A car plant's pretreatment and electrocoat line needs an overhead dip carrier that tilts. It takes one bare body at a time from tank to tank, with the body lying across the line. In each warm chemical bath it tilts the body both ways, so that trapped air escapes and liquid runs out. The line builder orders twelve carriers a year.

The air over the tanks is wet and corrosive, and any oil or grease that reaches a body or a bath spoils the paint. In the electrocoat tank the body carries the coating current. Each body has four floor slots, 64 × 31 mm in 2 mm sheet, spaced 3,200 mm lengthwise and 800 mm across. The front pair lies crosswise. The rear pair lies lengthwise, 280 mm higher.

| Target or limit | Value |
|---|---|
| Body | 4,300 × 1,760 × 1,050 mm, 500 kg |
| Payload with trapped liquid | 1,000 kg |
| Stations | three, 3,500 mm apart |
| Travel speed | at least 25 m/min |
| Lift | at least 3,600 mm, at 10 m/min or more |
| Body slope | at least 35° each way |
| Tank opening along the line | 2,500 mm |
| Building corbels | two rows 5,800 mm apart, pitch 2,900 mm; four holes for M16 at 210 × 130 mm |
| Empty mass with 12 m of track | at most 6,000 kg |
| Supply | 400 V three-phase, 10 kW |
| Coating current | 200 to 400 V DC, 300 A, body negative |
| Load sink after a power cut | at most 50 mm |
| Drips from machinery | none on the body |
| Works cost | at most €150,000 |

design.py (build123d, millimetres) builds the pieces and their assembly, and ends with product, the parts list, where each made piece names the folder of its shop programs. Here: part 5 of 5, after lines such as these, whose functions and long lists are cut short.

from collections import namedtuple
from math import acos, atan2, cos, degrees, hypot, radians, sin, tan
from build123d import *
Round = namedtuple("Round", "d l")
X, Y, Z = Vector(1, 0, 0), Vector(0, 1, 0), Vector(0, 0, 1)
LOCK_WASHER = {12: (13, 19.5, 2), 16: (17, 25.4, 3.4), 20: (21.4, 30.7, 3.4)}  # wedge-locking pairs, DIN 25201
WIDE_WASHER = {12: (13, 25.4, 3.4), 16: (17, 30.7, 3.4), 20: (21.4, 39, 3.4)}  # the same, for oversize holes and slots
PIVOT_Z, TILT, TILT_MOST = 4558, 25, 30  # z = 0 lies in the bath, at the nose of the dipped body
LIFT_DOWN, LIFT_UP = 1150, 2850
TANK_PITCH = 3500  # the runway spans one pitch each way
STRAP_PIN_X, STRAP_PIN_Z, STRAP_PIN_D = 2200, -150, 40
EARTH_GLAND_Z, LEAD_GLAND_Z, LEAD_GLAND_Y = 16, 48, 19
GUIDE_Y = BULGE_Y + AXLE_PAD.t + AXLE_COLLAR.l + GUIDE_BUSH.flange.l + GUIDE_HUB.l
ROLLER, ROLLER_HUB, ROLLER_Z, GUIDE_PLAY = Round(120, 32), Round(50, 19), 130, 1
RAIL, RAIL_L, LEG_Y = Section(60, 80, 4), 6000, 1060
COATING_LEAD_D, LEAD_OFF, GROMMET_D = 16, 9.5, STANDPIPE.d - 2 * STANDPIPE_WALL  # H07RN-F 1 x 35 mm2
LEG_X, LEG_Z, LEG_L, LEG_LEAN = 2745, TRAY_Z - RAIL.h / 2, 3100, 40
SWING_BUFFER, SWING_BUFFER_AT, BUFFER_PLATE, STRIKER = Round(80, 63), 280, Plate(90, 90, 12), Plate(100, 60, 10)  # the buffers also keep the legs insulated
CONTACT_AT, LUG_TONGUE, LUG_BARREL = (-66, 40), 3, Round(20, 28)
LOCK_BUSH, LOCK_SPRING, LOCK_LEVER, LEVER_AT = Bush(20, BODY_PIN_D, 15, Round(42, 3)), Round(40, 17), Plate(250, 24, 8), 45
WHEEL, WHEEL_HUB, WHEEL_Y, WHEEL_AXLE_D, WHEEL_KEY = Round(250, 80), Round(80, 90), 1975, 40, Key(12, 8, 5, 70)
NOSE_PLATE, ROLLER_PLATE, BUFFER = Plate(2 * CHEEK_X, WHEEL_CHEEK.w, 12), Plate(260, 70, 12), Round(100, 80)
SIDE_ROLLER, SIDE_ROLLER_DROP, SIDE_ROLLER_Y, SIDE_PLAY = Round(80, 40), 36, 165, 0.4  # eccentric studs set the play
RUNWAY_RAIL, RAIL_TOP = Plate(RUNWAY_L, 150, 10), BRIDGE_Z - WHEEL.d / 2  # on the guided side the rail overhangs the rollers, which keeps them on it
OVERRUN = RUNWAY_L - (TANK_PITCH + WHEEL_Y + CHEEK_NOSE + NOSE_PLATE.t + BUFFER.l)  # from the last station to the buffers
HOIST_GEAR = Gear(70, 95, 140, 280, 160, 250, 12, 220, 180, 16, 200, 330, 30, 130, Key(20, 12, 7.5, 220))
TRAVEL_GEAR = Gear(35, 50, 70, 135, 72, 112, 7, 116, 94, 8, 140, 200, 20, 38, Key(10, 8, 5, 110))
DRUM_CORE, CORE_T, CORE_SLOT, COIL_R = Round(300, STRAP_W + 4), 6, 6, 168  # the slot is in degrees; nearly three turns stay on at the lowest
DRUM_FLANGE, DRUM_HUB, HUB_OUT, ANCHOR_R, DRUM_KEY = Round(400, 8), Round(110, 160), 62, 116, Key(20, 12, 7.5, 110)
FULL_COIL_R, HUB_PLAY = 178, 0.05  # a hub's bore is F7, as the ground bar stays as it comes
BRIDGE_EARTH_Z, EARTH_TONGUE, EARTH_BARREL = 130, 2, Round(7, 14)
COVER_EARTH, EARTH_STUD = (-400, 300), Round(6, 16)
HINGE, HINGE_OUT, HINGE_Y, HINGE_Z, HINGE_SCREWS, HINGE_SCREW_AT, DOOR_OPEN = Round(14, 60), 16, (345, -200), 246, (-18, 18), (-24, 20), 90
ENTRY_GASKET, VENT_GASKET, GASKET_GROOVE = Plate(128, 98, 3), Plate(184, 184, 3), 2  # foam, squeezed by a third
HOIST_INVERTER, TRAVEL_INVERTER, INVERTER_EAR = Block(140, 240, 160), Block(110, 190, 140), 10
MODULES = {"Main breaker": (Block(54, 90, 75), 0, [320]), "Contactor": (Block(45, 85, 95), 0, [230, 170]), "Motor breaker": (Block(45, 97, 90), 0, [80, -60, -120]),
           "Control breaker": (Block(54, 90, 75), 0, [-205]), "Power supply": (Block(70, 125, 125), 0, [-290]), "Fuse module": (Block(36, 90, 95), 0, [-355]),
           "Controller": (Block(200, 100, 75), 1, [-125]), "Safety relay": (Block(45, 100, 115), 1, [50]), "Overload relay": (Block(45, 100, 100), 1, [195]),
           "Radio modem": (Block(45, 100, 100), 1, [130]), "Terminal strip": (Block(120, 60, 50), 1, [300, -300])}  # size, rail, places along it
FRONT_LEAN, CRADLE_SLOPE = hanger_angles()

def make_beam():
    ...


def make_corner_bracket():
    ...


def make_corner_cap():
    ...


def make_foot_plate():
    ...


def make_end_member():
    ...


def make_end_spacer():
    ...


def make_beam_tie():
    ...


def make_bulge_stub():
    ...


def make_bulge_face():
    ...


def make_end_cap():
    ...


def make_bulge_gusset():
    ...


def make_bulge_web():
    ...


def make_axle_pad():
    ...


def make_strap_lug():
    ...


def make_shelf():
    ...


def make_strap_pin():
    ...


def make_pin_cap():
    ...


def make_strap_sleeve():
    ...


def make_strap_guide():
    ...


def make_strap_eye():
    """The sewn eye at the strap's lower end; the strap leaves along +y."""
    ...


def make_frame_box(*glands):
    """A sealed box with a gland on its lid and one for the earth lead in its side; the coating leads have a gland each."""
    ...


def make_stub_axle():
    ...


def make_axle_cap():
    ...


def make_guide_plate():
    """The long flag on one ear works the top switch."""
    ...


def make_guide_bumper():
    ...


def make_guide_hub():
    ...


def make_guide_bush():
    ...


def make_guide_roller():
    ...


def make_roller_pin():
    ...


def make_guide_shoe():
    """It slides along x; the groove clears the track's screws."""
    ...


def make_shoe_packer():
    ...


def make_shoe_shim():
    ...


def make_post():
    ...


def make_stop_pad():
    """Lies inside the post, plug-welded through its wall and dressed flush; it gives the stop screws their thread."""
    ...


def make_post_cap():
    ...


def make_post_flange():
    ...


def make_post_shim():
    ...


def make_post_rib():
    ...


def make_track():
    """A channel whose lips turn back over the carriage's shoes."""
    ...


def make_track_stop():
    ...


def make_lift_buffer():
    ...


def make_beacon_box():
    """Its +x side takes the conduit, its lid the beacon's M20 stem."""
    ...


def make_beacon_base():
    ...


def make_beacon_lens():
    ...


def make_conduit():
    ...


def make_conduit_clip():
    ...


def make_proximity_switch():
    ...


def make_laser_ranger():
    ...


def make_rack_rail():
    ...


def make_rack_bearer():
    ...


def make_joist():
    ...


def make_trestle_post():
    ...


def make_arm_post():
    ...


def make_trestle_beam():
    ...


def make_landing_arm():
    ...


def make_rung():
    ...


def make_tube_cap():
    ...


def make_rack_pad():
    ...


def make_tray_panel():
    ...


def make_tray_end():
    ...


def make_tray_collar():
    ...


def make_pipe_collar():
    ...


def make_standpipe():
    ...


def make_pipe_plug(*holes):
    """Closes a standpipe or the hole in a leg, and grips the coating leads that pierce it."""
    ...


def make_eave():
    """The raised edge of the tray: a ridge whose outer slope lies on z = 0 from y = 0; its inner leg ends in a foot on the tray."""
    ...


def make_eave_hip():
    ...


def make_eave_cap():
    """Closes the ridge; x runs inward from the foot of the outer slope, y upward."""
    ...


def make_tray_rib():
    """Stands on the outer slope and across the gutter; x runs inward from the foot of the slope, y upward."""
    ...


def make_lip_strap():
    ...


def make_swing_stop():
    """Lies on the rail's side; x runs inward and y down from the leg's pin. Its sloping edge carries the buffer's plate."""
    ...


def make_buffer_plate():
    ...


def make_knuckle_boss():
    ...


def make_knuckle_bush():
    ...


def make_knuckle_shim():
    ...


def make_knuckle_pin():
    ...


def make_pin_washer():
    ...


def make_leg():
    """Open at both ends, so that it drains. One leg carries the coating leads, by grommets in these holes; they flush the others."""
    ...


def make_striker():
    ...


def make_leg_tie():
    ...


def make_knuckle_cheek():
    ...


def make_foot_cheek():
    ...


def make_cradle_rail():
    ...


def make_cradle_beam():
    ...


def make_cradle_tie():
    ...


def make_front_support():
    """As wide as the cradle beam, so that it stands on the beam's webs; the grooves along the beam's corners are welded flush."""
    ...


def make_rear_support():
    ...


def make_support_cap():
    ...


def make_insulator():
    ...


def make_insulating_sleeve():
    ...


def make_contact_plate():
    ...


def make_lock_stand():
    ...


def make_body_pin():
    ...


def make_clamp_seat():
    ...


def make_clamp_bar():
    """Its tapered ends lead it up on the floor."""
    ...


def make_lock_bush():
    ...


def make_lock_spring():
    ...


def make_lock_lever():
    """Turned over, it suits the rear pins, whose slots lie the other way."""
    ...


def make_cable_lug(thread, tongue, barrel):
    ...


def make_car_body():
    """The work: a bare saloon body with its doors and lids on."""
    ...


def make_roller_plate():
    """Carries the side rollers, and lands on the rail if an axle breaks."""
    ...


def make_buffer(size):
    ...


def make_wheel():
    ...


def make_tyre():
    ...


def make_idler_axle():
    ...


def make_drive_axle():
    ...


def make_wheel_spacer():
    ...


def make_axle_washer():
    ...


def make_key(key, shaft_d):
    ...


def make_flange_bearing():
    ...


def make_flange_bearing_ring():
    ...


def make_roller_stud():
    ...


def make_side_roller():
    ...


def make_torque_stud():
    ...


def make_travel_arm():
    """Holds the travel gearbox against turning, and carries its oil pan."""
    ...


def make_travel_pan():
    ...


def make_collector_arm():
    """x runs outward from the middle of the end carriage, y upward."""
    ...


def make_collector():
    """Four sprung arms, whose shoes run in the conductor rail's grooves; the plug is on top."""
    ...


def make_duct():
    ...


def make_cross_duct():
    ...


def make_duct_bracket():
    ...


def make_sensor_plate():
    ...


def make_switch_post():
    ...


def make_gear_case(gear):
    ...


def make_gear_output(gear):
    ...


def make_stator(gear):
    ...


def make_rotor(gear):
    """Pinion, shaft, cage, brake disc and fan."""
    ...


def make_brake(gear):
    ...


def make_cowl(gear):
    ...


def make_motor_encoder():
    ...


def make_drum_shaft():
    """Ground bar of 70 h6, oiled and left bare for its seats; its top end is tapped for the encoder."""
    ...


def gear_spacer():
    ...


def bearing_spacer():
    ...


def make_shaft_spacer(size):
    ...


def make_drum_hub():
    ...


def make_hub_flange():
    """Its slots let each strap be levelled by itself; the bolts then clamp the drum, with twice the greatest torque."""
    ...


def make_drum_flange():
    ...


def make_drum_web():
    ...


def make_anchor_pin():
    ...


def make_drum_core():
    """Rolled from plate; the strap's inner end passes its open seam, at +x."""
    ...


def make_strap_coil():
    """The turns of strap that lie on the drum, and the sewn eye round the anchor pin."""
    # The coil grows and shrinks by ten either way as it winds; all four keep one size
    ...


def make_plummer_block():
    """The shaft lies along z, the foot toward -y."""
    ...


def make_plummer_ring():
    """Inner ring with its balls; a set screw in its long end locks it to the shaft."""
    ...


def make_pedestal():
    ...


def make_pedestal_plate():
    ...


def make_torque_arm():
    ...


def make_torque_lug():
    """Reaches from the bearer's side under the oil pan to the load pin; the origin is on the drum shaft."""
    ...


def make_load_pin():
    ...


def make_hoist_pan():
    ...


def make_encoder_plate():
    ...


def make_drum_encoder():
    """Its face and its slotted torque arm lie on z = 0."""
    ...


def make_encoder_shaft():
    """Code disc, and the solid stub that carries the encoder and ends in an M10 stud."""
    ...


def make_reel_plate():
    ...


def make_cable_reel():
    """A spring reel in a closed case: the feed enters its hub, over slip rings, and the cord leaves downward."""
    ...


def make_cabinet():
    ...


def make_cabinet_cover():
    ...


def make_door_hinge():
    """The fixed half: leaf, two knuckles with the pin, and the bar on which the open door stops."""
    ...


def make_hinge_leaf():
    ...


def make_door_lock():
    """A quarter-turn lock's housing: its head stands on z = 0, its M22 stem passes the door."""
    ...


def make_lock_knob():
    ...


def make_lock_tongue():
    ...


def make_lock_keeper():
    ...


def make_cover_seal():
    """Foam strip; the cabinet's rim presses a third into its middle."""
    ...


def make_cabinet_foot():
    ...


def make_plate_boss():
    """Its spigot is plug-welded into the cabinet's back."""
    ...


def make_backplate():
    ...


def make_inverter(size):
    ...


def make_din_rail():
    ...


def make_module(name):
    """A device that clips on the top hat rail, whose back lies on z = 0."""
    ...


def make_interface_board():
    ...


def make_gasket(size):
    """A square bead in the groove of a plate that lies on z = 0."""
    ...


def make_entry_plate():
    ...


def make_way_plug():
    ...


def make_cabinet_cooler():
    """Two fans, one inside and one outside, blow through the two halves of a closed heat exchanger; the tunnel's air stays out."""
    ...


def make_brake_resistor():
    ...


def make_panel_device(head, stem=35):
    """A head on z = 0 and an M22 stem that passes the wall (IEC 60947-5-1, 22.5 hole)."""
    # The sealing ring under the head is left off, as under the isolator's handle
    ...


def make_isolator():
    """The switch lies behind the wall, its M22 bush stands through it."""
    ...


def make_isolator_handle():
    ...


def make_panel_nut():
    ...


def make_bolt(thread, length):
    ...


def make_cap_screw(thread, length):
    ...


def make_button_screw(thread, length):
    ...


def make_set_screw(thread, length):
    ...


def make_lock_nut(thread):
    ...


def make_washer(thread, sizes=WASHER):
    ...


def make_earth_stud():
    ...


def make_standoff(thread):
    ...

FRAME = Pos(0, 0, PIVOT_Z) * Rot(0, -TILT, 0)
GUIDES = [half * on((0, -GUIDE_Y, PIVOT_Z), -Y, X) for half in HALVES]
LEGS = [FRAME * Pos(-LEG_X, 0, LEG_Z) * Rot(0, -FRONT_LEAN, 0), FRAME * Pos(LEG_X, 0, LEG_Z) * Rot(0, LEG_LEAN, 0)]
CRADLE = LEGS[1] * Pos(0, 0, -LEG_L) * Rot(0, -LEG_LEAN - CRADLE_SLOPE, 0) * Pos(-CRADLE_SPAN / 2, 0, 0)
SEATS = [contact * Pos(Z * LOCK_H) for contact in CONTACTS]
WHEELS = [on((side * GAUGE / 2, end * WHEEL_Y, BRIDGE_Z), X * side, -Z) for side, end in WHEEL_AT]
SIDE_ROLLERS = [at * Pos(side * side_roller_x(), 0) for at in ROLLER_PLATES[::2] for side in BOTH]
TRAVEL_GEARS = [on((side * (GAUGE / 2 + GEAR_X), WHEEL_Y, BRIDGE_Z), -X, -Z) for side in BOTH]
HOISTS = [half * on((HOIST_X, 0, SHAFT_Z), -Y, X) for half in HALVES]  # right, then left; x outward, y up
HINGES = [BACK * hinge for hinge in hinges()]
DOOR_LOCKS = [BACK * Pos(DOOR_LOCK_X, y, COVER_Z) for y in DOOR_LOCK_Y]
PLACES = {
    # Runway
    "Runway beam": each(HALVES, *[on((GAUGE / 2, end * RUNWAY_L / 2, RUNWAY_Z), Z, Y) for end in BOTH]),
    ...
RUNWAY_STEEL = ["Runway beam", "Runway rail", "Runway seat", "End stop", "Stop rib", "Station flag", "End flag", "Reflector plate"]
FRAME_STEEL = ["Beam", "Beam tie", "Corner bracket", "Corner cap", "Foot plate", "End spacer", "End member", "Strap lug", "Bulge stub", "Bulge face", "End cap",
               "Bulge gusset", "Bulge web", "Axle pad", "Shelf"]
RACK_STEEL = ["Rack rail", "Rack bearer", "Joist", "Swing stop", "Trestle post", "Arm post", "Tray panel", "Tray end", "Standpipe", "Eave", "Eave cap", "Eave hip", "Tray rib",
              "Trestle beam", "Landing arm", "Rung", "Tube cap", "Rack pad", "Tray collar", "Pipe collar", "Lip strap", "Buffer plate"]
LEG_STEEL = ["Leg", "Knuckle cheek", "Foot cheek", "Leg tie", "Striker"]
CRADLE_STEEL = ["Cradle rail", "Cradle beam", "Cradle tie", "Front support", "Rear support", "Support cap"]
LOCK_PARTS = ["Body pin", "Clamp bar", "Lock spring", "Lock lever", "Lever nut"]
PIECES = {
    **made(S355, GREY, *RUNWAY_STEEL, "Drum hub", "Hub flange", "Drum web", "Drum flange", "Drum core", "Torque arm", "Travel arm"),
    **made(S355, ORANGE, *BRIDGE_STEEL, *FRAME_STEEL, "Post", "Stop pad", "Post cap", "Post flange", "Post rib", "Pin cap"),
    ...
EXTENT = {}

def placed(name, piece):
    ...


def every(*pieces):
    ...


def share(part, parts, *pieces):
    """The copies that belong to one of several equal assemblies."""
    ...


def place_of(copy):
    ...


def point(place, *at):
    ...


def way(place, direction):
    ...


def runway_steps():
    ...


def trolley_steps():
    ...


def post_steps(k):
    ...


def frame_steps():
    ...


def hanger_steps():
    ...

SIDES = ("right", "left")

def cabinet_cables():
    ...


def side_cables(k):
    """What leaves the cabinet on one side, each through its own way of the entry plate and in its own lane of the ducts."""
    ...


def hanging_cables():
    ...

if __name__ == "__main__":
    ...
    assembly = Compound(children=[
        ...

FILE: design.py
        *placed("Roller plate", make_roller_plate()),  # Roller plate
        *placed("Torque stud", make_torque_stud()),  # Torque stud
        *placed("Collector arm", make_collector_arm()),  # Collector arm
        *placed("Duct bracket", make_duct_bracket()),  # Duct bracket
        *placed("Duct", make_duct()),  # Duct
        *placed("Cross duct", make_cross_duct()),  # Cross duct
        *placed("Switch post", make_switch_post()),  # Switch post
        *placed("Sensor plate", make_sensor_plate()),  # Sensor plate
        *placed("Cabinet foot", make_cabinet_foot()),  # Cabinet foot
        *placed("Pedestal", make_pedestal()),  # Pedestal
        *placed("Pedestal plate", make_pedestal_plate()),  # Pedestal plate
        *placed("Torque lug", make_torque_lug()),  # Torque lug
        *placed("Encoder plate", make_encoder_plate()),  # Encoder plate
        *placed("Reel plate", make_reel_plate()),  # Reel plate
        *placed("Wheel", make_wheel()),  # Wheel
        *placed("Tyre", make_tyre()),  # Tyre
        *placed("Drive axle", make_drive_axle()),  # Drive axle
        *placed("Idler axle", make_idler_axle()),  # Idler axle
        *placed("Wheel key", make_key(WHEEL_KEY, WHEEL_AXLE_D)),  # Wheel key
        *placed("Wheel spacer", make_wheel_spacer()),  # Wheel spacer
        *placed("Flange bearing", make_flange_bearing()),  # Flange bearing
        *placed("Flange bearing ring", make_flange_bearing_ring()),  # Flange bearing ring
        *placed("Ring screw", make_set_screw(8, 8)),  # Ring screw
        *placed("Bearing bolt", make_bolt(14, 30)),  # Bearing bolt
        *placed("Buffer", make_buffer(BUFFER)),  # Buffer
        *placed("Roller stud", make_roller_stud()),  # Roller stud
        *placed("Side roller", make_side_roller()),  # Side roller
        *placed("Stud nut", make_lock_nut(16)),  # Stud nut
        *placed("Travel key", make_key(TRAVEL_GEAR.key, TRAVEL_GEAR.bore)),  # Travel key
        *placed("Travel gear case", make_gear_case(TRAVEL_GEAR)),  # Travel gear case
        *placed("Travel output", make_gear_output(TRAVEL_GEAR)),  # Travel output
        *placed("Travel stator", make_stator(TRAVEL_GEAR)),  # Travel stator
        *placed("Travel rotor", make_rotor(TRAVEL_GEAR)),  # Travel rotor
        *placed("Travel brake", make_brake(TRAVEL_GEAR)),  # Travel brake
        *placed("Travel cowl", make_cowl(TRAVEL_GEAR)),  # Travel cowl
        *placed("Travel arm", make_travel_arm()),  # Travel arm
        *placed("Travel arm bolt", make_bolt(8, 20)),  # Travel arm bolt
        *placed("Stud bolt", make_bolt(12, 25)),  # Stud bolt
        *placed("Axle washer", make_axle_washer()),  # Axle washer
        *placed("Axle lock washer", make_washer(12, LOCK_WASHER)),  # Axle lock washer
        *placed("Axle bolt", make_bolt(12, 25)),  # Axle bolt
        *placed("Travel pan", make_travel_pan()),  # Travel pan
        *placed("Travel pan bolt", make_bolt(6, 10)),  # Travel pan bolt
        *placed("Collector", make_collector()),  # Collector
        *placed("Collector bolt", make_bolt(8, 25)),  # Collector bolt
        *placed("Station switch", make_proximity_switch()),  # Station switch
        *placed("Laser ranger", make_laser_ranger()),  # Laser ranger
        *placed("End switch", make_proximity_switch()),  # End switch
        *placed("Sensor screw", make_cap_screw(5, 16)),  # Sensor screw
        *placed("Hoist pan", make_hoist_pan()),  # Hoist pan
        *placed("Sealing washer", make_washer(5)),  # Sealing washer
        *placed("Hoist pan screw", make_button_screw(5, 8)),  # Hoist pan screw
        *placed("Drum shaft", make_drum_shaft()),  # Drum shaft
        *placed("Hoist key", make_key(HOIST_GEAR.key, HOIST_GEAR.bore)),  # Hoist key
        *placed("Hoist gear case", make_gear_case(HOIST_GEAR)),  # Hoist gear case
        *placed("Hoist output", make_gear_output(HOIST_GEAR)),  # Hoist output
        *placed("Hoist stator", make_stator(HOIST_GEAR)),  # Hoist stator
        *placed("Hoist rotor", make_rotor(HOIST_GEAR)),  # Hoist rotor
        *placed("Hoist brake", make_brake(HOIST_GEAR)),  # Hoist brake
        *placed("Hoist cowl", make_cowl(HOIST_GEAR)),  # Hoist cowl
        *placed("Hoist motor encoder", make_motor_encoder()),  # Hoist motor encoder
        *placed("Torque arm", make_torque_arm()),  # Torque arm
        *placed("Torque arm bolt", make_bolt(16, 45)),  # Torque arm bolt
        *placed("Gear spacer", make_shaft_spacer(gear_spacer())),  # Gear spacer
        *placed("Bearing spacer", make_shaft_spacer(bearing_spacer())),  # Bearing spacer
        *placed("Drum key", make_key(DRUM_KEY, HOIST_GEAR.bore)),  # Drum key
        *placed("Drum hub", make_drum_hub()),  # Drum hub
        *placed("Hub flange", make_hub_flange()),  # Hub flange
        *placed("Drum web", make_drum_web()),  # Drum web
        *placed("Drum flange", make_drum_flange()),  # Drum flange
        *placed("Drum washer", make_washer(12, WIDE_WASHER)),  # Drum washer
        *placed("Drum bolt", make_bolt(12, 25)),  # Drum bolt
        *placed("Drum core", make_drum_core()),  # Drum core
        *placed("Hub screw", make_set_screw(10, 20)),  # Hub screw
        *placed("Strap coil", make_strap_coil()),  # Strap coil
        *placed("Anchor pin", make_anchor_pin()),  # Anchor pin
        *placed("Anchor washer", make_pin_washer()),  # Anchor washer
        *placed("Anchor nut", make_lock_nut(20)),  # Anchor nut
        *placed("Plummer block", make_plummer_block()),  # Plummer block
        *placed("Plummer ring", make_plummer_ring()),  # Plummer ring
        *placed("Plummer screw", make_set_screw(12, 12)),  # Plummer screw
        *placed("Plummer washer", make_washer(20)),  # Plummer washer
        *placed("Plummer bolt", make_bolt(20, 50)),  # Plummer bolt
        *placed("Load pin", make_load_pin()),  # Load pin
        *placed("Load pin washer", make_pin_washer()),  # Load pin washer
        *placed("Load pin nut", make_lock_nut(20)),  # Load pin nut
        *placed("Drum encoder", make_drum_encoder()),  # Drum encoder
        *placed("Encoder shaft", make_encoder_shaft()),  # Encoder shaft
        *placed("Encoder screw", make_cap_screw(6, 8)),  # Encoder screw
        *placed("Signal reel", make_cable_reel()),  # Signal reel
        *placed("Power reel", make_cable_reel()),  # Power reel
        *placed("Reel bolt", make_bolt(8, 20)),  # Reel bolt
        *placed("Cabinet", make_cabinet()),  # Cabinet
        *placed("Plate boss", make_plate_boss()),  # Plate boss
        *placed("Lock keeper", make_lock_keeper()),  # Lock keeper
        *placed("Wall standoff", make_standoff(4)),  # Wall standoff
        *placed("Earth stud", make_earth_stud()),  # Earth stud
        *placed("Earth lug", make_cable_lug(EARTH_STUD.d, EARTH_TONGUE, EARTH_BARREL)),  # Earth lug
        *placed("Earth nut", make_lock_nut(6)),  # Earth nut
        *placed("Earth screw", make_cap_screw(6, 8)),  # Earth screw
        *placed("Cabinet bolt", make_bolt(10, 16)),  # Cabinet bolt
        *placed("Backplate", make_backplate()),  # Backplate
        *placed("Backplate bolt", make_bolt(8, 12)),  # Backplate bolt
        *placed("Panel standoff", make_standoff(5)),  # Panel standoff
        *placed("Board standoff", make_standoff(3)),  # Board standoff
        *placed("Interface board", make_interface_board()),  # Interface board
        *placed("Board screw", make_button_screw(3, 6)),  # Board screw
        *placed("Hoist inverter", make_inverter(HOIST_INVERTER)),  # Hoist inverter
        *placed("Travel inverter", make_inverter(TRAVEL_INVERTER)),  # Travel inverter
        *placed("Top hat rail", make_din_rail()),  # Top hat rail
        *placed("Panel screw", make_button_screw(5, 8)),  # Panel screw
        *placed("Main breaker", make_module("Main breaker")),  # Main breaker
        *placed("Contactor", make_module("Contactor")),  # Contactor
        *placed("Motor breaker", make_module("Motor breaker")),  # Motor breaker
        *placed("Control breaker", make_module("Control breaker")),  # Control breaker
        *placed("Power supply", make_module("Power supply")),  # Power supply
        *placed("Fuse module", make_module("Fuse module")),  # Fuse module
        *placed("Controller", make_module("Controller")),  # Controller
        *placed("Safety relay", make_module("Safety relay")),  # Safety relay
        *placed("Overload relay", make_module("Overload relay")),  # Overload relay
        *placed("Radio modem", make_module("Radio modem")),  # Radio modem
        *placed("Terminal strip", make_module("Terminal strip")),  # Terminal strip
        *placed("Entry plate", make_entry_plate()),  # Entry plate
        *placed("Way plug", make_way_plug()),  # Way plug
        *placed("Cabinet cooler", make_cabinet_cooler()),  # Cabinet cooler
        *placed("Entry gasket", make_gasket(ENTRY_GASKET)),  # Entry gasket
        *placed("Vent gasket", make_gasket(VENT_GASKET)),  # Vent gasket
        *placed("Brake resistor", make_brake_resistor()),  # Brake resistor
        *placed("Wall screw", make_cap_screw(4, 20)),  # Wall screw
        *placed("Resistor screw", make_cap_screw(4, 8)),  # Resistor screw
        *placed("Isolator", make_isolator()),  # Isolator
        *placed("Isolator handle", make_isolator_handle()),  # Isolator handle
        *placed("Stop button", make_panel_device(Round(40, 18))),  # Stop button
        *placed("Antenna", make_panel_device(Round(20, 160))),  # Antenna
        *placed("Panel nut", make_panel_nut()),  # Panel nut
        *placed("Cabinet cover", make_cabinet_cover()),  # Cabinet cover
        *placed("Cover seal", make_cover_seal()),  # Cover seal
        *placed("Door standoff", make_standoff(4)),  # Door standoff
        *placed("Door hinge", make_door_hinge()),  # Door hinge
        *placed("Hinge leaf", make_hinge_leaf()),  # Hinge leaf
        *placed("Hinge screw", make_cap_screw(4, 8)),  # Hinge screw
        *placed("Door lock", make_door_lock()),  # Door lock
        *placed("Door lock nut", make_panel_nut()),  # Door lock nut
        *placed("Lock knob", make_lock_knob()),  # Lock knob
        *placed("Lock tongue", make_lock_tongue()),  # Lock tongue
        *placed("Tongue washer", make_washer(5)),  # Tongue washer
        *placed("Tongue screw", make_button_screw(5, 8)),  # Tongue screw
        *placed("Post", make_post()),  # Post
        *placed("Stop pad", make_stop_pad()),  # Stop pad
        *placed("Post cap", make_post_cap()),  # Post cap
        *placed("Post flange", make_post_flange()),  # Post flange
        *placed("Post rib", make_post_rib()),  # Post rib
        *placed("Post shim", make_post_shim()),  # Post shim
        *placed("Post washer", make_washer(20, WIDE_WASHER)),  # Post washer
        *placed("Post bolt", make_bolt(20, 55)),  # Post bolt
        *placed("Track", make_track()),  # Track
        *placed("Track screw", make_button_screw(6, 10)),  # Track screw
        *placed("Track stop", make_track_stop()),  # Track stop
        *placed("Lift buffer", make_lift_buffer()),  # Lift buffer
        *placed("Stop screw", make_cap_screw(12, 60)),  # Stop screw
        *placed("Conduit", make_conduit()),  # Conduit
        *placed("Conduit clip", make_conduit_clip()),  # Conduit clip
        *placed("Clip screw", make_cap_screw(6, 10)),  # Clip screw
        *placed("Beacon box", make_beacon_box()),  # Beacon box
        *placed("Beacon screw", make_cap_screw(6, 16)),  # Beacon screw
        *placed("Beacon base", make_beacon_base()),  # Beacon base
        *placed("Beacon lens", make_beacon_lens()),  # Beacon lens
        *placed("Top switch", make_proximity_switch()),  # Top switch
        *placed("Switch screw", make_cap_screw(5, 16)),  # Switch screw
        *placed("Guide plate", make_guide_plate()),  # Guide plate
        *placed("Guide bumper", make_guide_bumper()),  # Guide bumper
        *placed("Guide hub", make_guide_hub()),  # Guide hub
        *placed("Guide bush", make_guide_bush()),  # Guide bush
        *placed("Guide roller", make_guide_roller()),  # Guide roller
        *placed("Roller pin", make_roller_pin()),  # Roller pin
        *placed("Roller nut", make_lock_nut(16)),  # Roller nut
        *placed("Shoe packer", make_shoe_packer()),  # Shoe packer
        *placed("Shoe shim", make_shoe_shim()),  # Shoe shim
        *placed("Guide shoe", make_guide_shoe()),  # Guide shoe
        *placed("Shoe washer", make_washer(8)),  # Shoe washer
        *placed("Shoe screw", make_cap_screw(8, 50)),  # Shoe screw
        *placed("Beam", make_beam()),  # Beam
        *placed("Beam tie", make_beam_tie()),  # Beam tie
        *placed("Corner bracket", make_corner_bracket()),  # Corner bracket
        *placed("Corner cap", make_corner_cap()),  # Corner cap
        *placed("Foot plate", make_foot_plate()),  # Foot plate
        *placed("End spacer", make_end_spacer()),  # End spacer
        *placed("End member", make_end_member()),  # End member
        *placed("Strap lug", make_strap_lug()),  # Strap lug
        *placed("Bulge stub", make_bulge_stub()),  # Bulge stub
        *placed("Bulge face", make_bulge_face()),  # Bulge face
        *placed("End cap", make_end_cap()),  # End cap
        *placed("Bulge gusset", make_bulge_gusset()),  # Bulge gusset
        *placed("Bulge web", make_bulge_web()),  # Bulge web
        *placed("Axle pad", make_axle_pad()),  # Axle pad
        *placed("Shelf", make_shelf()),  # Shelf
        *placed("Stub axle", make_stub_axle()),  # Stub axle
        *placed("Stub axle bolt", make_bolt(12, 30)),  # Stub axle bolt
        *placed("Axle cap", make_axle_cap()),  # Axle cap
        *placed("Axle cap washer", make_washer(12, LOCK_WASHER)),  # Axle cap washer
        *placed("Axle cap bolt", make_bolt(12, 25)),  # Axle cap bolt
        *placed("Strap eye", make_strap_eye()),  # Strap eye
        *placed("Strap sleeve", make_strap_sleeve()),  # Strap sleeve
        *placed("Strap guide", make_strap_guide()),  # Strap guide
        *placed("Strap pin", make_strap_pin()),  # Strap pin
        *placed("Pin cap", make_pin_cap()),  # Pin cap
        *placed("Pin cap washer", make_washer(16, LOCK_WASHER)),  # Pin cap washer
        *placed("Pin cap bolt", make_bolt(16, 30)),  # Pin cap bolt
        *placed("Inclinometer", make_frame_box()),  # Inclinometer
        *placed("Terminal box", make_frame_box(-LEAD_GLAND_Y, LEAD_GLAND_Y)),  # Terminal box
        *placed("Box bolt", make_bolt(6, 10)),  # Box bolt
        *placed("Rack rail", make_rack_rail()),  # Rack rail
        *placed("Rack bearer", make_rack_bearer()),  # Rack bearer
        *placed("Joist", make_joist()),  # Joist
        *placed("Knuckle boss", make_knuckle_boss()),  # Knuckle boss
        *placed("Knuckle bush", make_knuckle_bush()),  # Knuckle bush
        *placed("Foot bush", make_knuckle_bush()),  # Foot bush
        *placed("Swing stop", make_swing_stop()),  # Swing stop
        *placed("Buffer plate", make_buffer_plate()),  # Buffer plate
        *placed("Swing buffer", make_buffer(SWING_BUFFER)),  # Swing buffer
        *placed("Trestle post", make_trestle_post()),  # Trestle post
        *placed("Arm post", make_arm_post()),  # Arm post
        *placed("Tray panel", make_tray_panel()),  # Tray panel
        *placed("Tray end", make_tray_end()),  # Tray end
        *placed("Standpipe", make_standpipe()),  # Standpipe
        *placed("Blind plug", make_pipe_plug()),  # Blind plug
        *placed("Lead grommet", make_pipe_plug(-LEAD_OFF, LEAD_OFF)),  # Lead grommet
        *placed("Tray collar", make_tray_collar()),  # Tray collar
        *placed("Pipe collar", make_pipe_collar()),  # Pipe collar
        *placed("Eave", make_eave()),  # Eave
        *placed("Eave cap", make_eave_cap()),  # Eave cap
        *placed("Eave hip", make_eave_hip()),  # Eave hip
        *placed("Tray rib", make_tray_rib()),  # Tray rib
        *placed("Lip strap", make_lip_strap()),  # Lip strap
        *placed("Trestle beam", make_trestle_beam()),  # Trestle beam
        *placed("Landing arm", make_landing_arm()),  # Landing arm
        *placed("Rung", make_rung()),  # Rung
        *placed("Tube cap", make_tube_cap()),  # Tube cap
        *placed("Rack pad", make_rack_pad()),  # Rack pad
        *placed("Pad washer", make_washer(16, WIDE_WASHER)),  # Pad washer
        *placed("Pad bolt", make_bolt(16, 35)),  # Pad bolt
        *placed("Leg", make_leg()),  # Leg
        *placed("Leg grommet", make_pipe_plug(-LEAD_OFF, LEAD_OFF)),  # Leg grommet
        *placed("Striker", make_striker()),  # Striker
        *placed("Knuckle cheek", make_knuckle_cheek()),  # Knuckle cheek
        *placed("Foot cheek", make_foot_cheek()),  # Foot cheek
        *placed("Leg tie", make_leg_tie()),  # Leg tie
        *placed("Knuckle shim", make_knuckle_shim()),  # Knuckle shim
        *placed("Knuckle pin", make_knuckle_pin()),  # Knuckle pin
        *placed("Pin washer", make_pin_washer()),  # Pin washer
        *placed("Knuckle nut", make_lock_nut(20)),  # Knuckle nut
        *placed("Cradle rail", make_cradle_rail()),  # Cradle rail
        *placed("Cradle beam", make_cradle_beam()),  # Cradle beam
        *placed("Cradle tie", make_cradle_tie()),  # Cradle tie
        *placed("Front support", make_front_support()),  # Front support
        *placed("Rear support", make_rear_support()),  # Rear support
        *placed("Support cap", make_support_cap()),  # Support cap
        *placed("Insulator", make_insulator()),  # Insulator
        *placed("Contact plate", make_contact_plate()),  # Contact plate
        *placed("Lock stand", make_lock_stand()),  # Lock stand
        *placed("Clamp seat", make_clamp_seat()),  # Clamp seat
        *placed("Lock bush", make_lock_bush()),  # Lock bush
        *placed("Lock spring", make_lock_spring()),  # Lock spring
        *placed("Lock lever", make_lock_lever()),  # Lock lever
        *placed("Body pin", make_body_pin()),  # Body pin
        *placed("Clamp bar", make_clamp_bar()),  # Clamp bar
        *placed("Lever nut", make_lock_nut(12)),  # Lever nut
        *placed("Insulating sleeve", make_insulating_sleeve()),  # Insulating sleeve
        *placed("Support washer", make_washer(12)),  # Support washer
        *placed("Support bolt", make_bolt(12, 40)),  # Support bolt
        *placed("Cable lug", make_cable_lug(8, LUG_TONGUE, LUG_BARREL)),  # Cable lug
        *placed("Lug bolt", make_bolt(8, 12)),  # Lug bolt
        *placed("Car body", make_car_body()),  # Car body
    ])

    def meet(a, b):
        """Whether the boxes round two copies touch on more than an edge."""
        own, other = (EXTENT[copy.rpartition("-")[0]] for copy in (a, b))
        shift = place_of(a).inverse() * place_of(b)
        corners = [(shift * Pos(x, y, z)).position for x in (other.min.X, other.max.X) for y in (other.min.Y, other.max.Y) for z in (other.min.Z, other.max.Z)]
        shared = sorted(min(max(span), high) - max(min(span), low) for span, low, high in zip(zip(*corners), own.min, own.max))
        return shared[0] > -0.6 and shared[1] > 0.6

    def joined(how, pairs):
        return [[a, b, how] for piece, others in pairs.items() for other in others for a in every(piece) for b in every(other) if (piece != other or a < b) and meet(a, b) and meet(b, a)]

    # MAG on carbon steel; TIG on stainless, whose seams are pickled with paste
    WELDS = {
        "Runway beam": ["Runway beam", "Runway seat", "Runway rail", "End stop", "End flag", "Reflector plate"], "Runway rail": ["Runway rail", "End stop", "Station flag"], "End stop": ["Stop rib"],
        "Girder": ["End carriage", "Hoist bearer", "Head beam", "Post seat", "Seat rib", "Duct", "Switch post", "Sensor plate", "Cabinet foot"], "Post seat": ["Seat rib", "Head beam"],
        "Switch post": ["Sensor plate"],
        "End carriage": ["Wheel cheek", "Collector arm", "Duct bracket"], "Wheel cheek": ["Nose plate", "Roller plate", "Torque stud"], "Cross duct": ["Duct bracket"],
        "Hoist bearer": ["Duct bracket", "Pedestal", "Torque lug", "Encoder plate", "Reel plate"], "Pedestal": ["Pedestal plate"],
        "Drum hub": ["Hub flange"], "Drum core": ["Drum web", "Drum flange"], "Cabinet": ["Plate boss", "Lock keeper"], "Post": ["Stop pad", "Post cap", "Post flange", "Post rib"], "Post flange": ["Post rib"],
        "Guide plate": ["Guide hub", "Guide bumper"],
        "Beam": ["Beam tie", "End cap", "Strap lug", "Bulge stub", "Bulge gusset"], "Corner bracket": ["End cap", "Corner cap", "Foot plate", "End spacer", "End member"],
        "Bulge stub": ["Bulge face", "Bulge gusset"], "Bulge gusset": ["Bulge web"], "Bulge face": ["End cap", "Axle pad"], "End member": ["Shelf"],
        "Rack rail": ["Rack bearer", "Joist", "Knuckle boss", "Swing stop", "Trestle post", "Tray panel", "Tray end"], "Rack bearer": ["Arm post"], "Swing stop": ["Buffer plate"],
        "Tray panel": ["Tray panel", "Tray end", "Lip strap"], "Tray end": ["Lip strap", "Eave", "Tray collar", "Pipe collar"], "Tray collar": ["Trestle post", "Arm post"], "Pipe collar": ["Standpipe"],
        "Eave": ["Eave", "Eave cap", "Eave hip", "Tray rib"],
        "Trestle beam": ["Trestle post", "Landing arm", "Rack pad", "Tube cap"], "Landing arm": ["Arm post", "Rung", "Tube cap"],
        "Leg": ["Knuckle cheek", "Foot cheek", "Striker"], "Leg tie": ["Knuckle cheek"], "Cradle rail": ["Knuckle boss", "Cradle beam", "Cradle tie"],
        "Cradle beam": ["Front support", "Rear support"], "Support cap": ["Front support", "Rear support"], "Lock stand": ["Contact plate", "Clamp seat"]}
    EAVE_WELDS = [[eave, panel, "weld"] for eave in every("Eave") for panel in every("Tray panel")
                  if (FRAME.inverse() * place_of(eave)).position.X * (FRAME.inverse() * place_of(panel)).position.X > 0]
    # Each pressed bush is also shut in by its flange, so it stays when it is warm and wet.
    PRESSED = {"Guide hub": ["Guide bush"], "Knuckle boss": ["Knuckle bush", "Foot bush"], "Standpipe": ["Lead grommet", "Blind plug"], "Leg": ["Leg grommet"],
               "Clamp seat": ["Lock bush"], "Body pin": ["Clamp bar"], "Cabinet": ["Wall standoff"], "Cabinet cover": ["Door standoff"], "Entry plate": ["Way plug"],
               "Backplate": ["Board standoff", "Panel standoff"]}
    JOINS = (joined("weld", WELDS) + EAVE_WELDS + joined("press", PRESSED) + [["Cabinet-1", "Earth stud-1", "press"], ["Cabinet cover-1", "Earth stud-2", "press"]]
             + joined("snap", {"Top hat rail": list(MODULES)}) + joined("clamp", {"Conduit": ["Conduit clip"]})
             + joined("tie", {"Drum core": ["Strap coil"], "Strap sleeve": ["Strap eye"]})
             + joined("glue", {"Cabinet cover": ["Cover seal"], "Reflector plate": ["Reflector"], "Entry plate": ["Entry gasket"], "Cabinet cooler": ["Vent gasket"]}))

    AXLE_COPIES = every("Drive axle", "Idler axle")
    BODIES = {
        "runway": every(*RUNWAY_STEEL, "Reflector", "Conductor rail", "Conductor washer", "Conductor screw"),
        **{f"wheel {k + 1}": [AXLE_COPIES[k], *share(k, 4, "Wheel", "Tyre", "Wheel key", "Wheel spacer", "Flange bearing ring", "Ring screw"),
                              *share(k, 2, "Travel key", "Travel output", "Axle washer", "Axle lock washer", "Axle bolt")] for k in range(4)},
        **{f"side roller {k + 1}": [copy] for k, copy in enumerate(every("Side roller"))},
        **{f"{side} travel rotor": share(k, 2, "Travel rotor") for k, side in enumerate(SIDES)},
        **{f"{side} drums": share(k, 2, "Drum shaft", "Hoist key", "Hoist output", "Gear spacer", "Bearing spacer", "Drum key", "Drum hub", "Hub flange", "Drum web", "Drum flange", "Drum core",
                                  "Drum washer", "Drum bolt", "Hub screw", "Strap coil", "Anchor pin", "Anchor washer", "Anchor nut", "Plummer ring", "Plummer screw", "Encoder shaft") for k, side in enumerate(SIDES)},
        **{f"{side} hoist rotor": share(k, 2, "Hoist rotor") for k, side in enumerate(SIDES)},
        "guides": every("Guide plate", "Guide bumper", "Guide hub", "Guide bush", "Roller pin", "Roller nut", "Shoe packer", "Shoe shim", "Guide shoe", "Shoe washer", "Shoe screw"),
        **{f"guide roller {k + 1}": [copy] for k, copy in enumerate(every("Guide roller"))},
        "frame": every(*FRAME_STEEL, *RACK_STEEL, "Stub axle", "Stub axle bolt", "Axle cap", "Axle cap washer", "Axle cap bolt", "Strap eye", "Strap sleeve", "Strap guide", "Strap pin", "Pin cap",
                       "Pin cap washer", "Pin cap bolt", "Inclinometer", "Terminal box", "Box bolt", "Pad washer", "Pad bolt", "Knuckle bush", "Swing buffer", "Lead grommet", "Blind plug")
        + share(0, 2, "Knuckle boss") + every("Earth lug")[4:] + every("Earth screw")[2:],
        **{f"{end} legs": share(k, 2, *LEG_STEEL, "Knuckle shim", "Knuckle pin", "Pin washer", "Knuckle nut") + share(k, 1, "Leg grommet") for k, end in enumerate(("front", "rear"))},
        "cradle": every(*CRADLE_STEEL, "Insulator", "Contact plate", "Lock stand", "Clamp seat", "Lock bush", "Insulating sleeve", "Support washer", "Support bolt", "Cable lug", "Lug bolt", "Car body")
        + every("Foot bush") + share(1, 2, "Knuckle boss"),
        **{f"body lock {k + 1}": share(k, 4, *LOCK_PARTS) for k in range(4)},
        "door": every("Cabinet cover", "Cover seal", "Door standoff", "Hinge leaf", "Door lock", "Door lock nut") + ["Earth stud-2", "Earth lug-2", "Earth nut-2"] + share(1, 2, "Hinge screw"),
        **{f"door lock {k + 1}": share(k, 2, "Lock knob", "Lock tongue", "Tongue washer", "Tongue screw") for k in range(2)},
    }
    BODIES["trolley"] = [copy for copy in every(*PLACES) if not any(copy in copies for copies in BODIES.values())]

    def hinge(name, base, place, axis=Z, moves=None, **more):
        return {"name": name, "type": "hinge", "on": base, "moves": moves or name, "at": point(place, 0, 0, 0), "axis": way(place, axis), **more}

    SWING = LEG_LEAN - FRONT_LEAN
    WIND = degrees(1 / COIL_R)  # degrees of a drum for a millimetre of strap
    ROCK = STRAP_PIN_X * sin(radians(TILT)) / TILT  # millimetres of strap for a degree of tilt
    ROLL = degrees(2 / WHEEL.d)  # degrees of a wheel for a millimetre of travel
    RUN = TANK_PITCH + OVERRUN
    EFFICIENCY, OVERLOAD = 0.94, 1.5
    HOIST_PULL = round(26500 * HOIST_GEAR.ratio * EFFICIENCY / FULL_COIL_R, -2)  # newtons from one motor of 26.5 N m, on full drums
    TRAVEL_PUSH = round(2 * 5100 * TRAVEL_GEAR.ratio * EFFICIENCY / (WHEEL.d / 2), -2)  # newtons from two motors of 5.1 N m
    TILT_TORQUE = round(HOIST_PULL * STRAP_PIN_X * cos(radians(TILT_MOST)) / 1000, -2)

    product = {
        "name": "Overhead tilting dip carrier for car bodies",
        "yearly": 12,
        "pieces": PIECES,
        "bodies": BODIES,
        "joins": JOINS,
        "joints": [
            {"name": "travel", "type": "slide", "on": "runway", "moves": "trolley", "at": (0, 0, RAIL_TOP), "axis": (0, 1, 0), "range": [-RUN, RUN]},
            {"name": "lift", "type": "slide", "on": "trolley", "moves": "guides", "at": (0, -GUIDE_Y, PIVOT_Z), "axis": (0, 0, 1), "range": [-LIFT_DOWN, LIFT_UP]},
            hinge("tilt", "guides", GUIDES[0], moves="frame", range=[-TILT_MOST - TILT, TILT_MOST - TILT]),
            # Weight alone swings the hanger; with a body on it, it lies on its buffers from about 20 degrees of tilt, with 10 kN a leg at most.
            hinge("swing", "frame", LEGS[1] * Pos(Y * -LEG_Y), -Y, "rear legs", range=[0, SWING], holds_by="load"),
            hinge("front legs", "frame", LEGS[0] * Pos(Y * -LEG_Y), -Y),
            hinge("cradle", "rear legs", LEGS[1] * Pos(0, -LEG_Y, -LEG_L), -Y),
            *[hinge(f"body lock {k + 1}", "cradle", seat, -Z, range=[0, 2 * LEVER_AT], holds_by=[f"Clamp bar-{k + 1}", "Car body-1"]) for k, seat in enumerate(SEATS)],
            hinge("door", "trolley", HINGES[0], range=[0, DOOR_OPEN], after={"door lock 1": 90, "door lock 2": 90}, holds_by="hand"),
            *[hinge(f"door lock {k + 1}", "door", lock, range=[0, 90], holds_by=[f"Lock tongue-{k + 1}", f"Lock keeper-{k + 1}"]) for k, lock in enumerate(DOOR_LOCKS)],
            *[hinge(f"wheel {k + 1}", "trolley", Pos(wheel.position), -X) for k, wheel in enumerate(WHEELS)],
            *[hinge(f"side roller {k + 1}", "trolley", roller * Pos(Z * -(SIDE_ROLLER_DROP + SIDE_ROLLER.l / 2))) for k, roller in enumerate(SIDE_ROLLERS)],
            *[hinge(f"guide roller {k + 1}", "guides", roller * Pos(Z * ROLLER_HUB.l)) for k, roller in enumerate(PLACES["Guide roller"])],
            *[hinge(f"{side} travel rotor", "trolley", gear * Pos(X * -TRAVEL_GEAR.reach), X) for side, gear in zip(SIDES, TRAVEL_GEARS)],
            *[hinge(f"{side} drums", "trolley", hoist, -Z) for side, hoist in zip(SIDES, HOISTS)],
            *[hinge(f"{side} hoist rotor", "trolley", hoist * Pos(X * -HOIST_GEAR.reach), X) for side, hoist in zip(SIDES, HOISTS)],
        ],
        "loops": [{"between": ["front legs", "cradle"], "at": point(LEGS[0], 0, -LEG_Y, -LEG_L), "axis": (0, 1, 0)}],
        "stops": [
            {"joint": "travel", "at": RUN, "between": ["Buffer-1", "End stop-1"]},
            {"joint": "travel", "at": -RUN, "between": ["Buffer-3", "End stop-3"]},
            {"joint": "lift", "at": LIFT_UP, "between": ["Guide bumper-1", "Lift buffer-1"]},
            {"joint": "lift", "at": -LIFT_DOWN, "between": ["Guide bumper-2", "Lift buffer-3"]},
            {"joint": "swing", "at": 0, "between": ["Striker-3", "Swing buffer-1"]},
            {"joint": "swing", "at": SWING, "between": ["Striker-1", "Swing buffer-4"]},
            *[{"joint": f"body lock {k + 1}", "at": at, "between": [f"Lock lever-{k + 1}", f"Lock stand-{2 * k + n}"]} for k in range(4) for n, at in ((1, 0), (2, 2 * LEVER_AT))],
            {"joint": "door", "at": DOOR_OPEN, "between": ["Hinge leaf-1", "Door hinge-1"]},
        ],
        "couples": [
            *[{"follows": f"wheel {k + 1}", "drive": "travel", "ratio": ROLL, "between": [f"Tyre-{k + 1}", f"Runway rail-{rail}"], "friction": True} for k, rail in enumerate((1, 4))],
            *[{"follows": f"{side} travel rotor", "drive": f"wheel {k + 1}", "ratio": TRAVEL_GEAR.ratio, "between": share(k, 2, "Travel rotor", "Travel output"), "unit": True} for k, side in enumerate(SIDES)],
            # The hoists are a differential: they lift by what both wind in, and tilt by what one winds in more than the other.
            {"follows": "left drums", "drive": "tilt", "ratio": -ROCK * WIND, "cable": True},
            *[{"follows": f"{side} drums", "drive": "lift", "ratio": WIND, "cable": True} for side in SIDES],
            {"follows": "right drums", "drive": "tilt", "ratio": ROCK * WIND, "cable": True},
            *[{"follows": f"{side} hoist rotor", "drive": f"{side} drums", "ratio": HOIST_GEAR.ratio, "between": share(k, 2, "Hoist rotor", "Hoist output"), "unit": True} for k, side in enumerate(SIDES)],
        ],
        "drives": [
            # Two motors share the travel, and the two hoists share lift and tilt, so a tilt's torque comes off the lift's force; each joint names one motor
            {"joint": "travel", "by": ["Travel stator-1", "Travel rotor-1"], "rated": TRAVEL_PUSH, "peak": OVERLOAD * TRAVEL_PUSH, "speed": 480, "brake": True},
            {"joint": "lift", "by": ["Hoist stator-2", "Hoist rotor-2"], "with": "tilt", "rated": 2 * HOIST_PULL, "peak": OVERLOAD * 2 * HOIST_PULL, "speed": 195, "brake": True},
            {"joint": "tilt", "by": ["Hoist stator-1", "Hoist rotor-1"], "with": "lift", "rated": TILT_TORQUE, "peak": OVERLOAD * TILT_TORQUE, "speed": 5, "brake": True},
        ],
        "tools": [{"on": "Cradle tie-1", "at": point(CRADLE, 0, 0, 600), "payload_kg": 1000}],
        # Supply rails
        #   400 V, 3 phases and earth, 40 A: right conductor rail, collector, 4 x 6 mm2 to the isolator, main breaker, two contactors in series, a motor breaker for each inverter.
        #   24 V, 20 A: the power supply behind its 6 A breaker; through the fuse module it feeds controller and modem, safety and overload relays, coolers, and the interface board.
        #   Earth: the rail's fourth pole, the terminal strips' earth blocks, which their top hat rail bonds, then a lead each to cabinet, door and bridge; motors by their leads, the frame by both reels' cords.
        #   Legs and cradle touch the frame only by insulating bushes, shims and buffers, and stay unearthed, so that they gather no paint; the tunnel's doors switch the rectifier off.
        #   Coating current, 200 to 400 V DC, 300 A for minutes: left conductor rail, collector, left reel, terminal box, 2 x 35 mm2 down a leg to the insulated front locks,
        #   which clamp the floor on their seats; the bath and the tank's anodes close it. Its fuses and earth fault trip belong to the line's rectifier.
        # Loads
        #   Hoist motors, 4 kW, 8 A, 13 A peak: one 13 A inverter each, by an orange hybrid lead of 4 x 2.5 mm2 that also carries the brake and the thermistor.
        #   Travel motors, 0.75 kW, 2 A each: both on the 5.5 A inverter, by orange hybrid leads of 4 x 1.5 mm2 with a brake pair.
        #   Brakes, 24 V, 2 A on a hoist and 1 A on a travel motor: through a contact of each contactor in series, then relay K1, K2 or K4 of the interface board, which that
        #   motor's inverter works. A 42 V suppressor across each coil lets it close in 0.06 s, whichever contact opens: the load sinks 25 mm at most.
        #   Motor encoders and brake resistors: each to its hoist's inverter. Beacons, 4 x 3 W: relay K3, terminal strips, conduits on the posts.
        #   Drum encoders, station switch and laser ranger: terminal strips, controller inputs. Inclinometer: the same, through the right reel. Load pins: overload relay, then controller.
        #   The right reel's twelve cores: 24 V, 0 V, earth, tilt, roll, a pair for each of the two trip contacts, and three spare.
        # Stop circuit, two channels, apart from the controller
        #   Inputs of the safety relay: stop button; top switches, 100 under the buffers; each drum encoder's upper and lower limit switch; the end switch of the travel;
        #   the inclinometer's contacts, at 32 degrees of tilt or 1 of roll, which shows a slack strap; and the overload relay, at 125 % or with a slack hoist.
        #   It drops both contactors, each by its own lead and watched by its mirror contact. That cuts motors and brakes; safe torque off follows 0.1 s later, when the brakes hold.
        #   The line's own stop buttons cut the rails, and the brakes close.
        "cables": cabinet_cables() + side_cables(0) + side_cables(1) + hanging_cables(),
        "order": runway_steps() + trolley_steps() + post_steps(0) + post_steps(1) + frame_steps() + hanger_steps(),
        "show": [
            {"move": {"lift": -900, "tilt": -TILT, "swing": SWING / 2}, "seconds": 1.2},
            {"move": {"lift": 0, "tilt": -2 * TILT, "swing": SWING}, "seconds": 1.2},
            {"move": {"lift": LIFT_UP - 150, "tilt": -TILT, "swing": SWING / 2}, "seconds": 1.4},
            {"move": {"travel": TANK_PITCH, "wheel 3": TANK_PITCH * ROLL, "wheel 4": TANK_PITCH * ROLL}, "seconds": 1.4},
            {"move": {"lift": 0, "tilt": 0, "swing": 0}, "seconds": 1.4},
        ],
        "stands": False,
        "mounted": every("Runway seat"),
        "part_of": "car body pretreatment and electrocoat line",
        "digs": every("Car body", "Leg", "Foot cheek", "Pin washer", "Knuckle pin", "Knuckle nut", "Knuckle shim", "Leg grommet", *LOCK_PARTS) + [copy for copy in BODIES["cradle"] if copy != "Car body-1"],
        "spec": {"grams": 5300000, "volts": 400, "watts": 10000},
    }
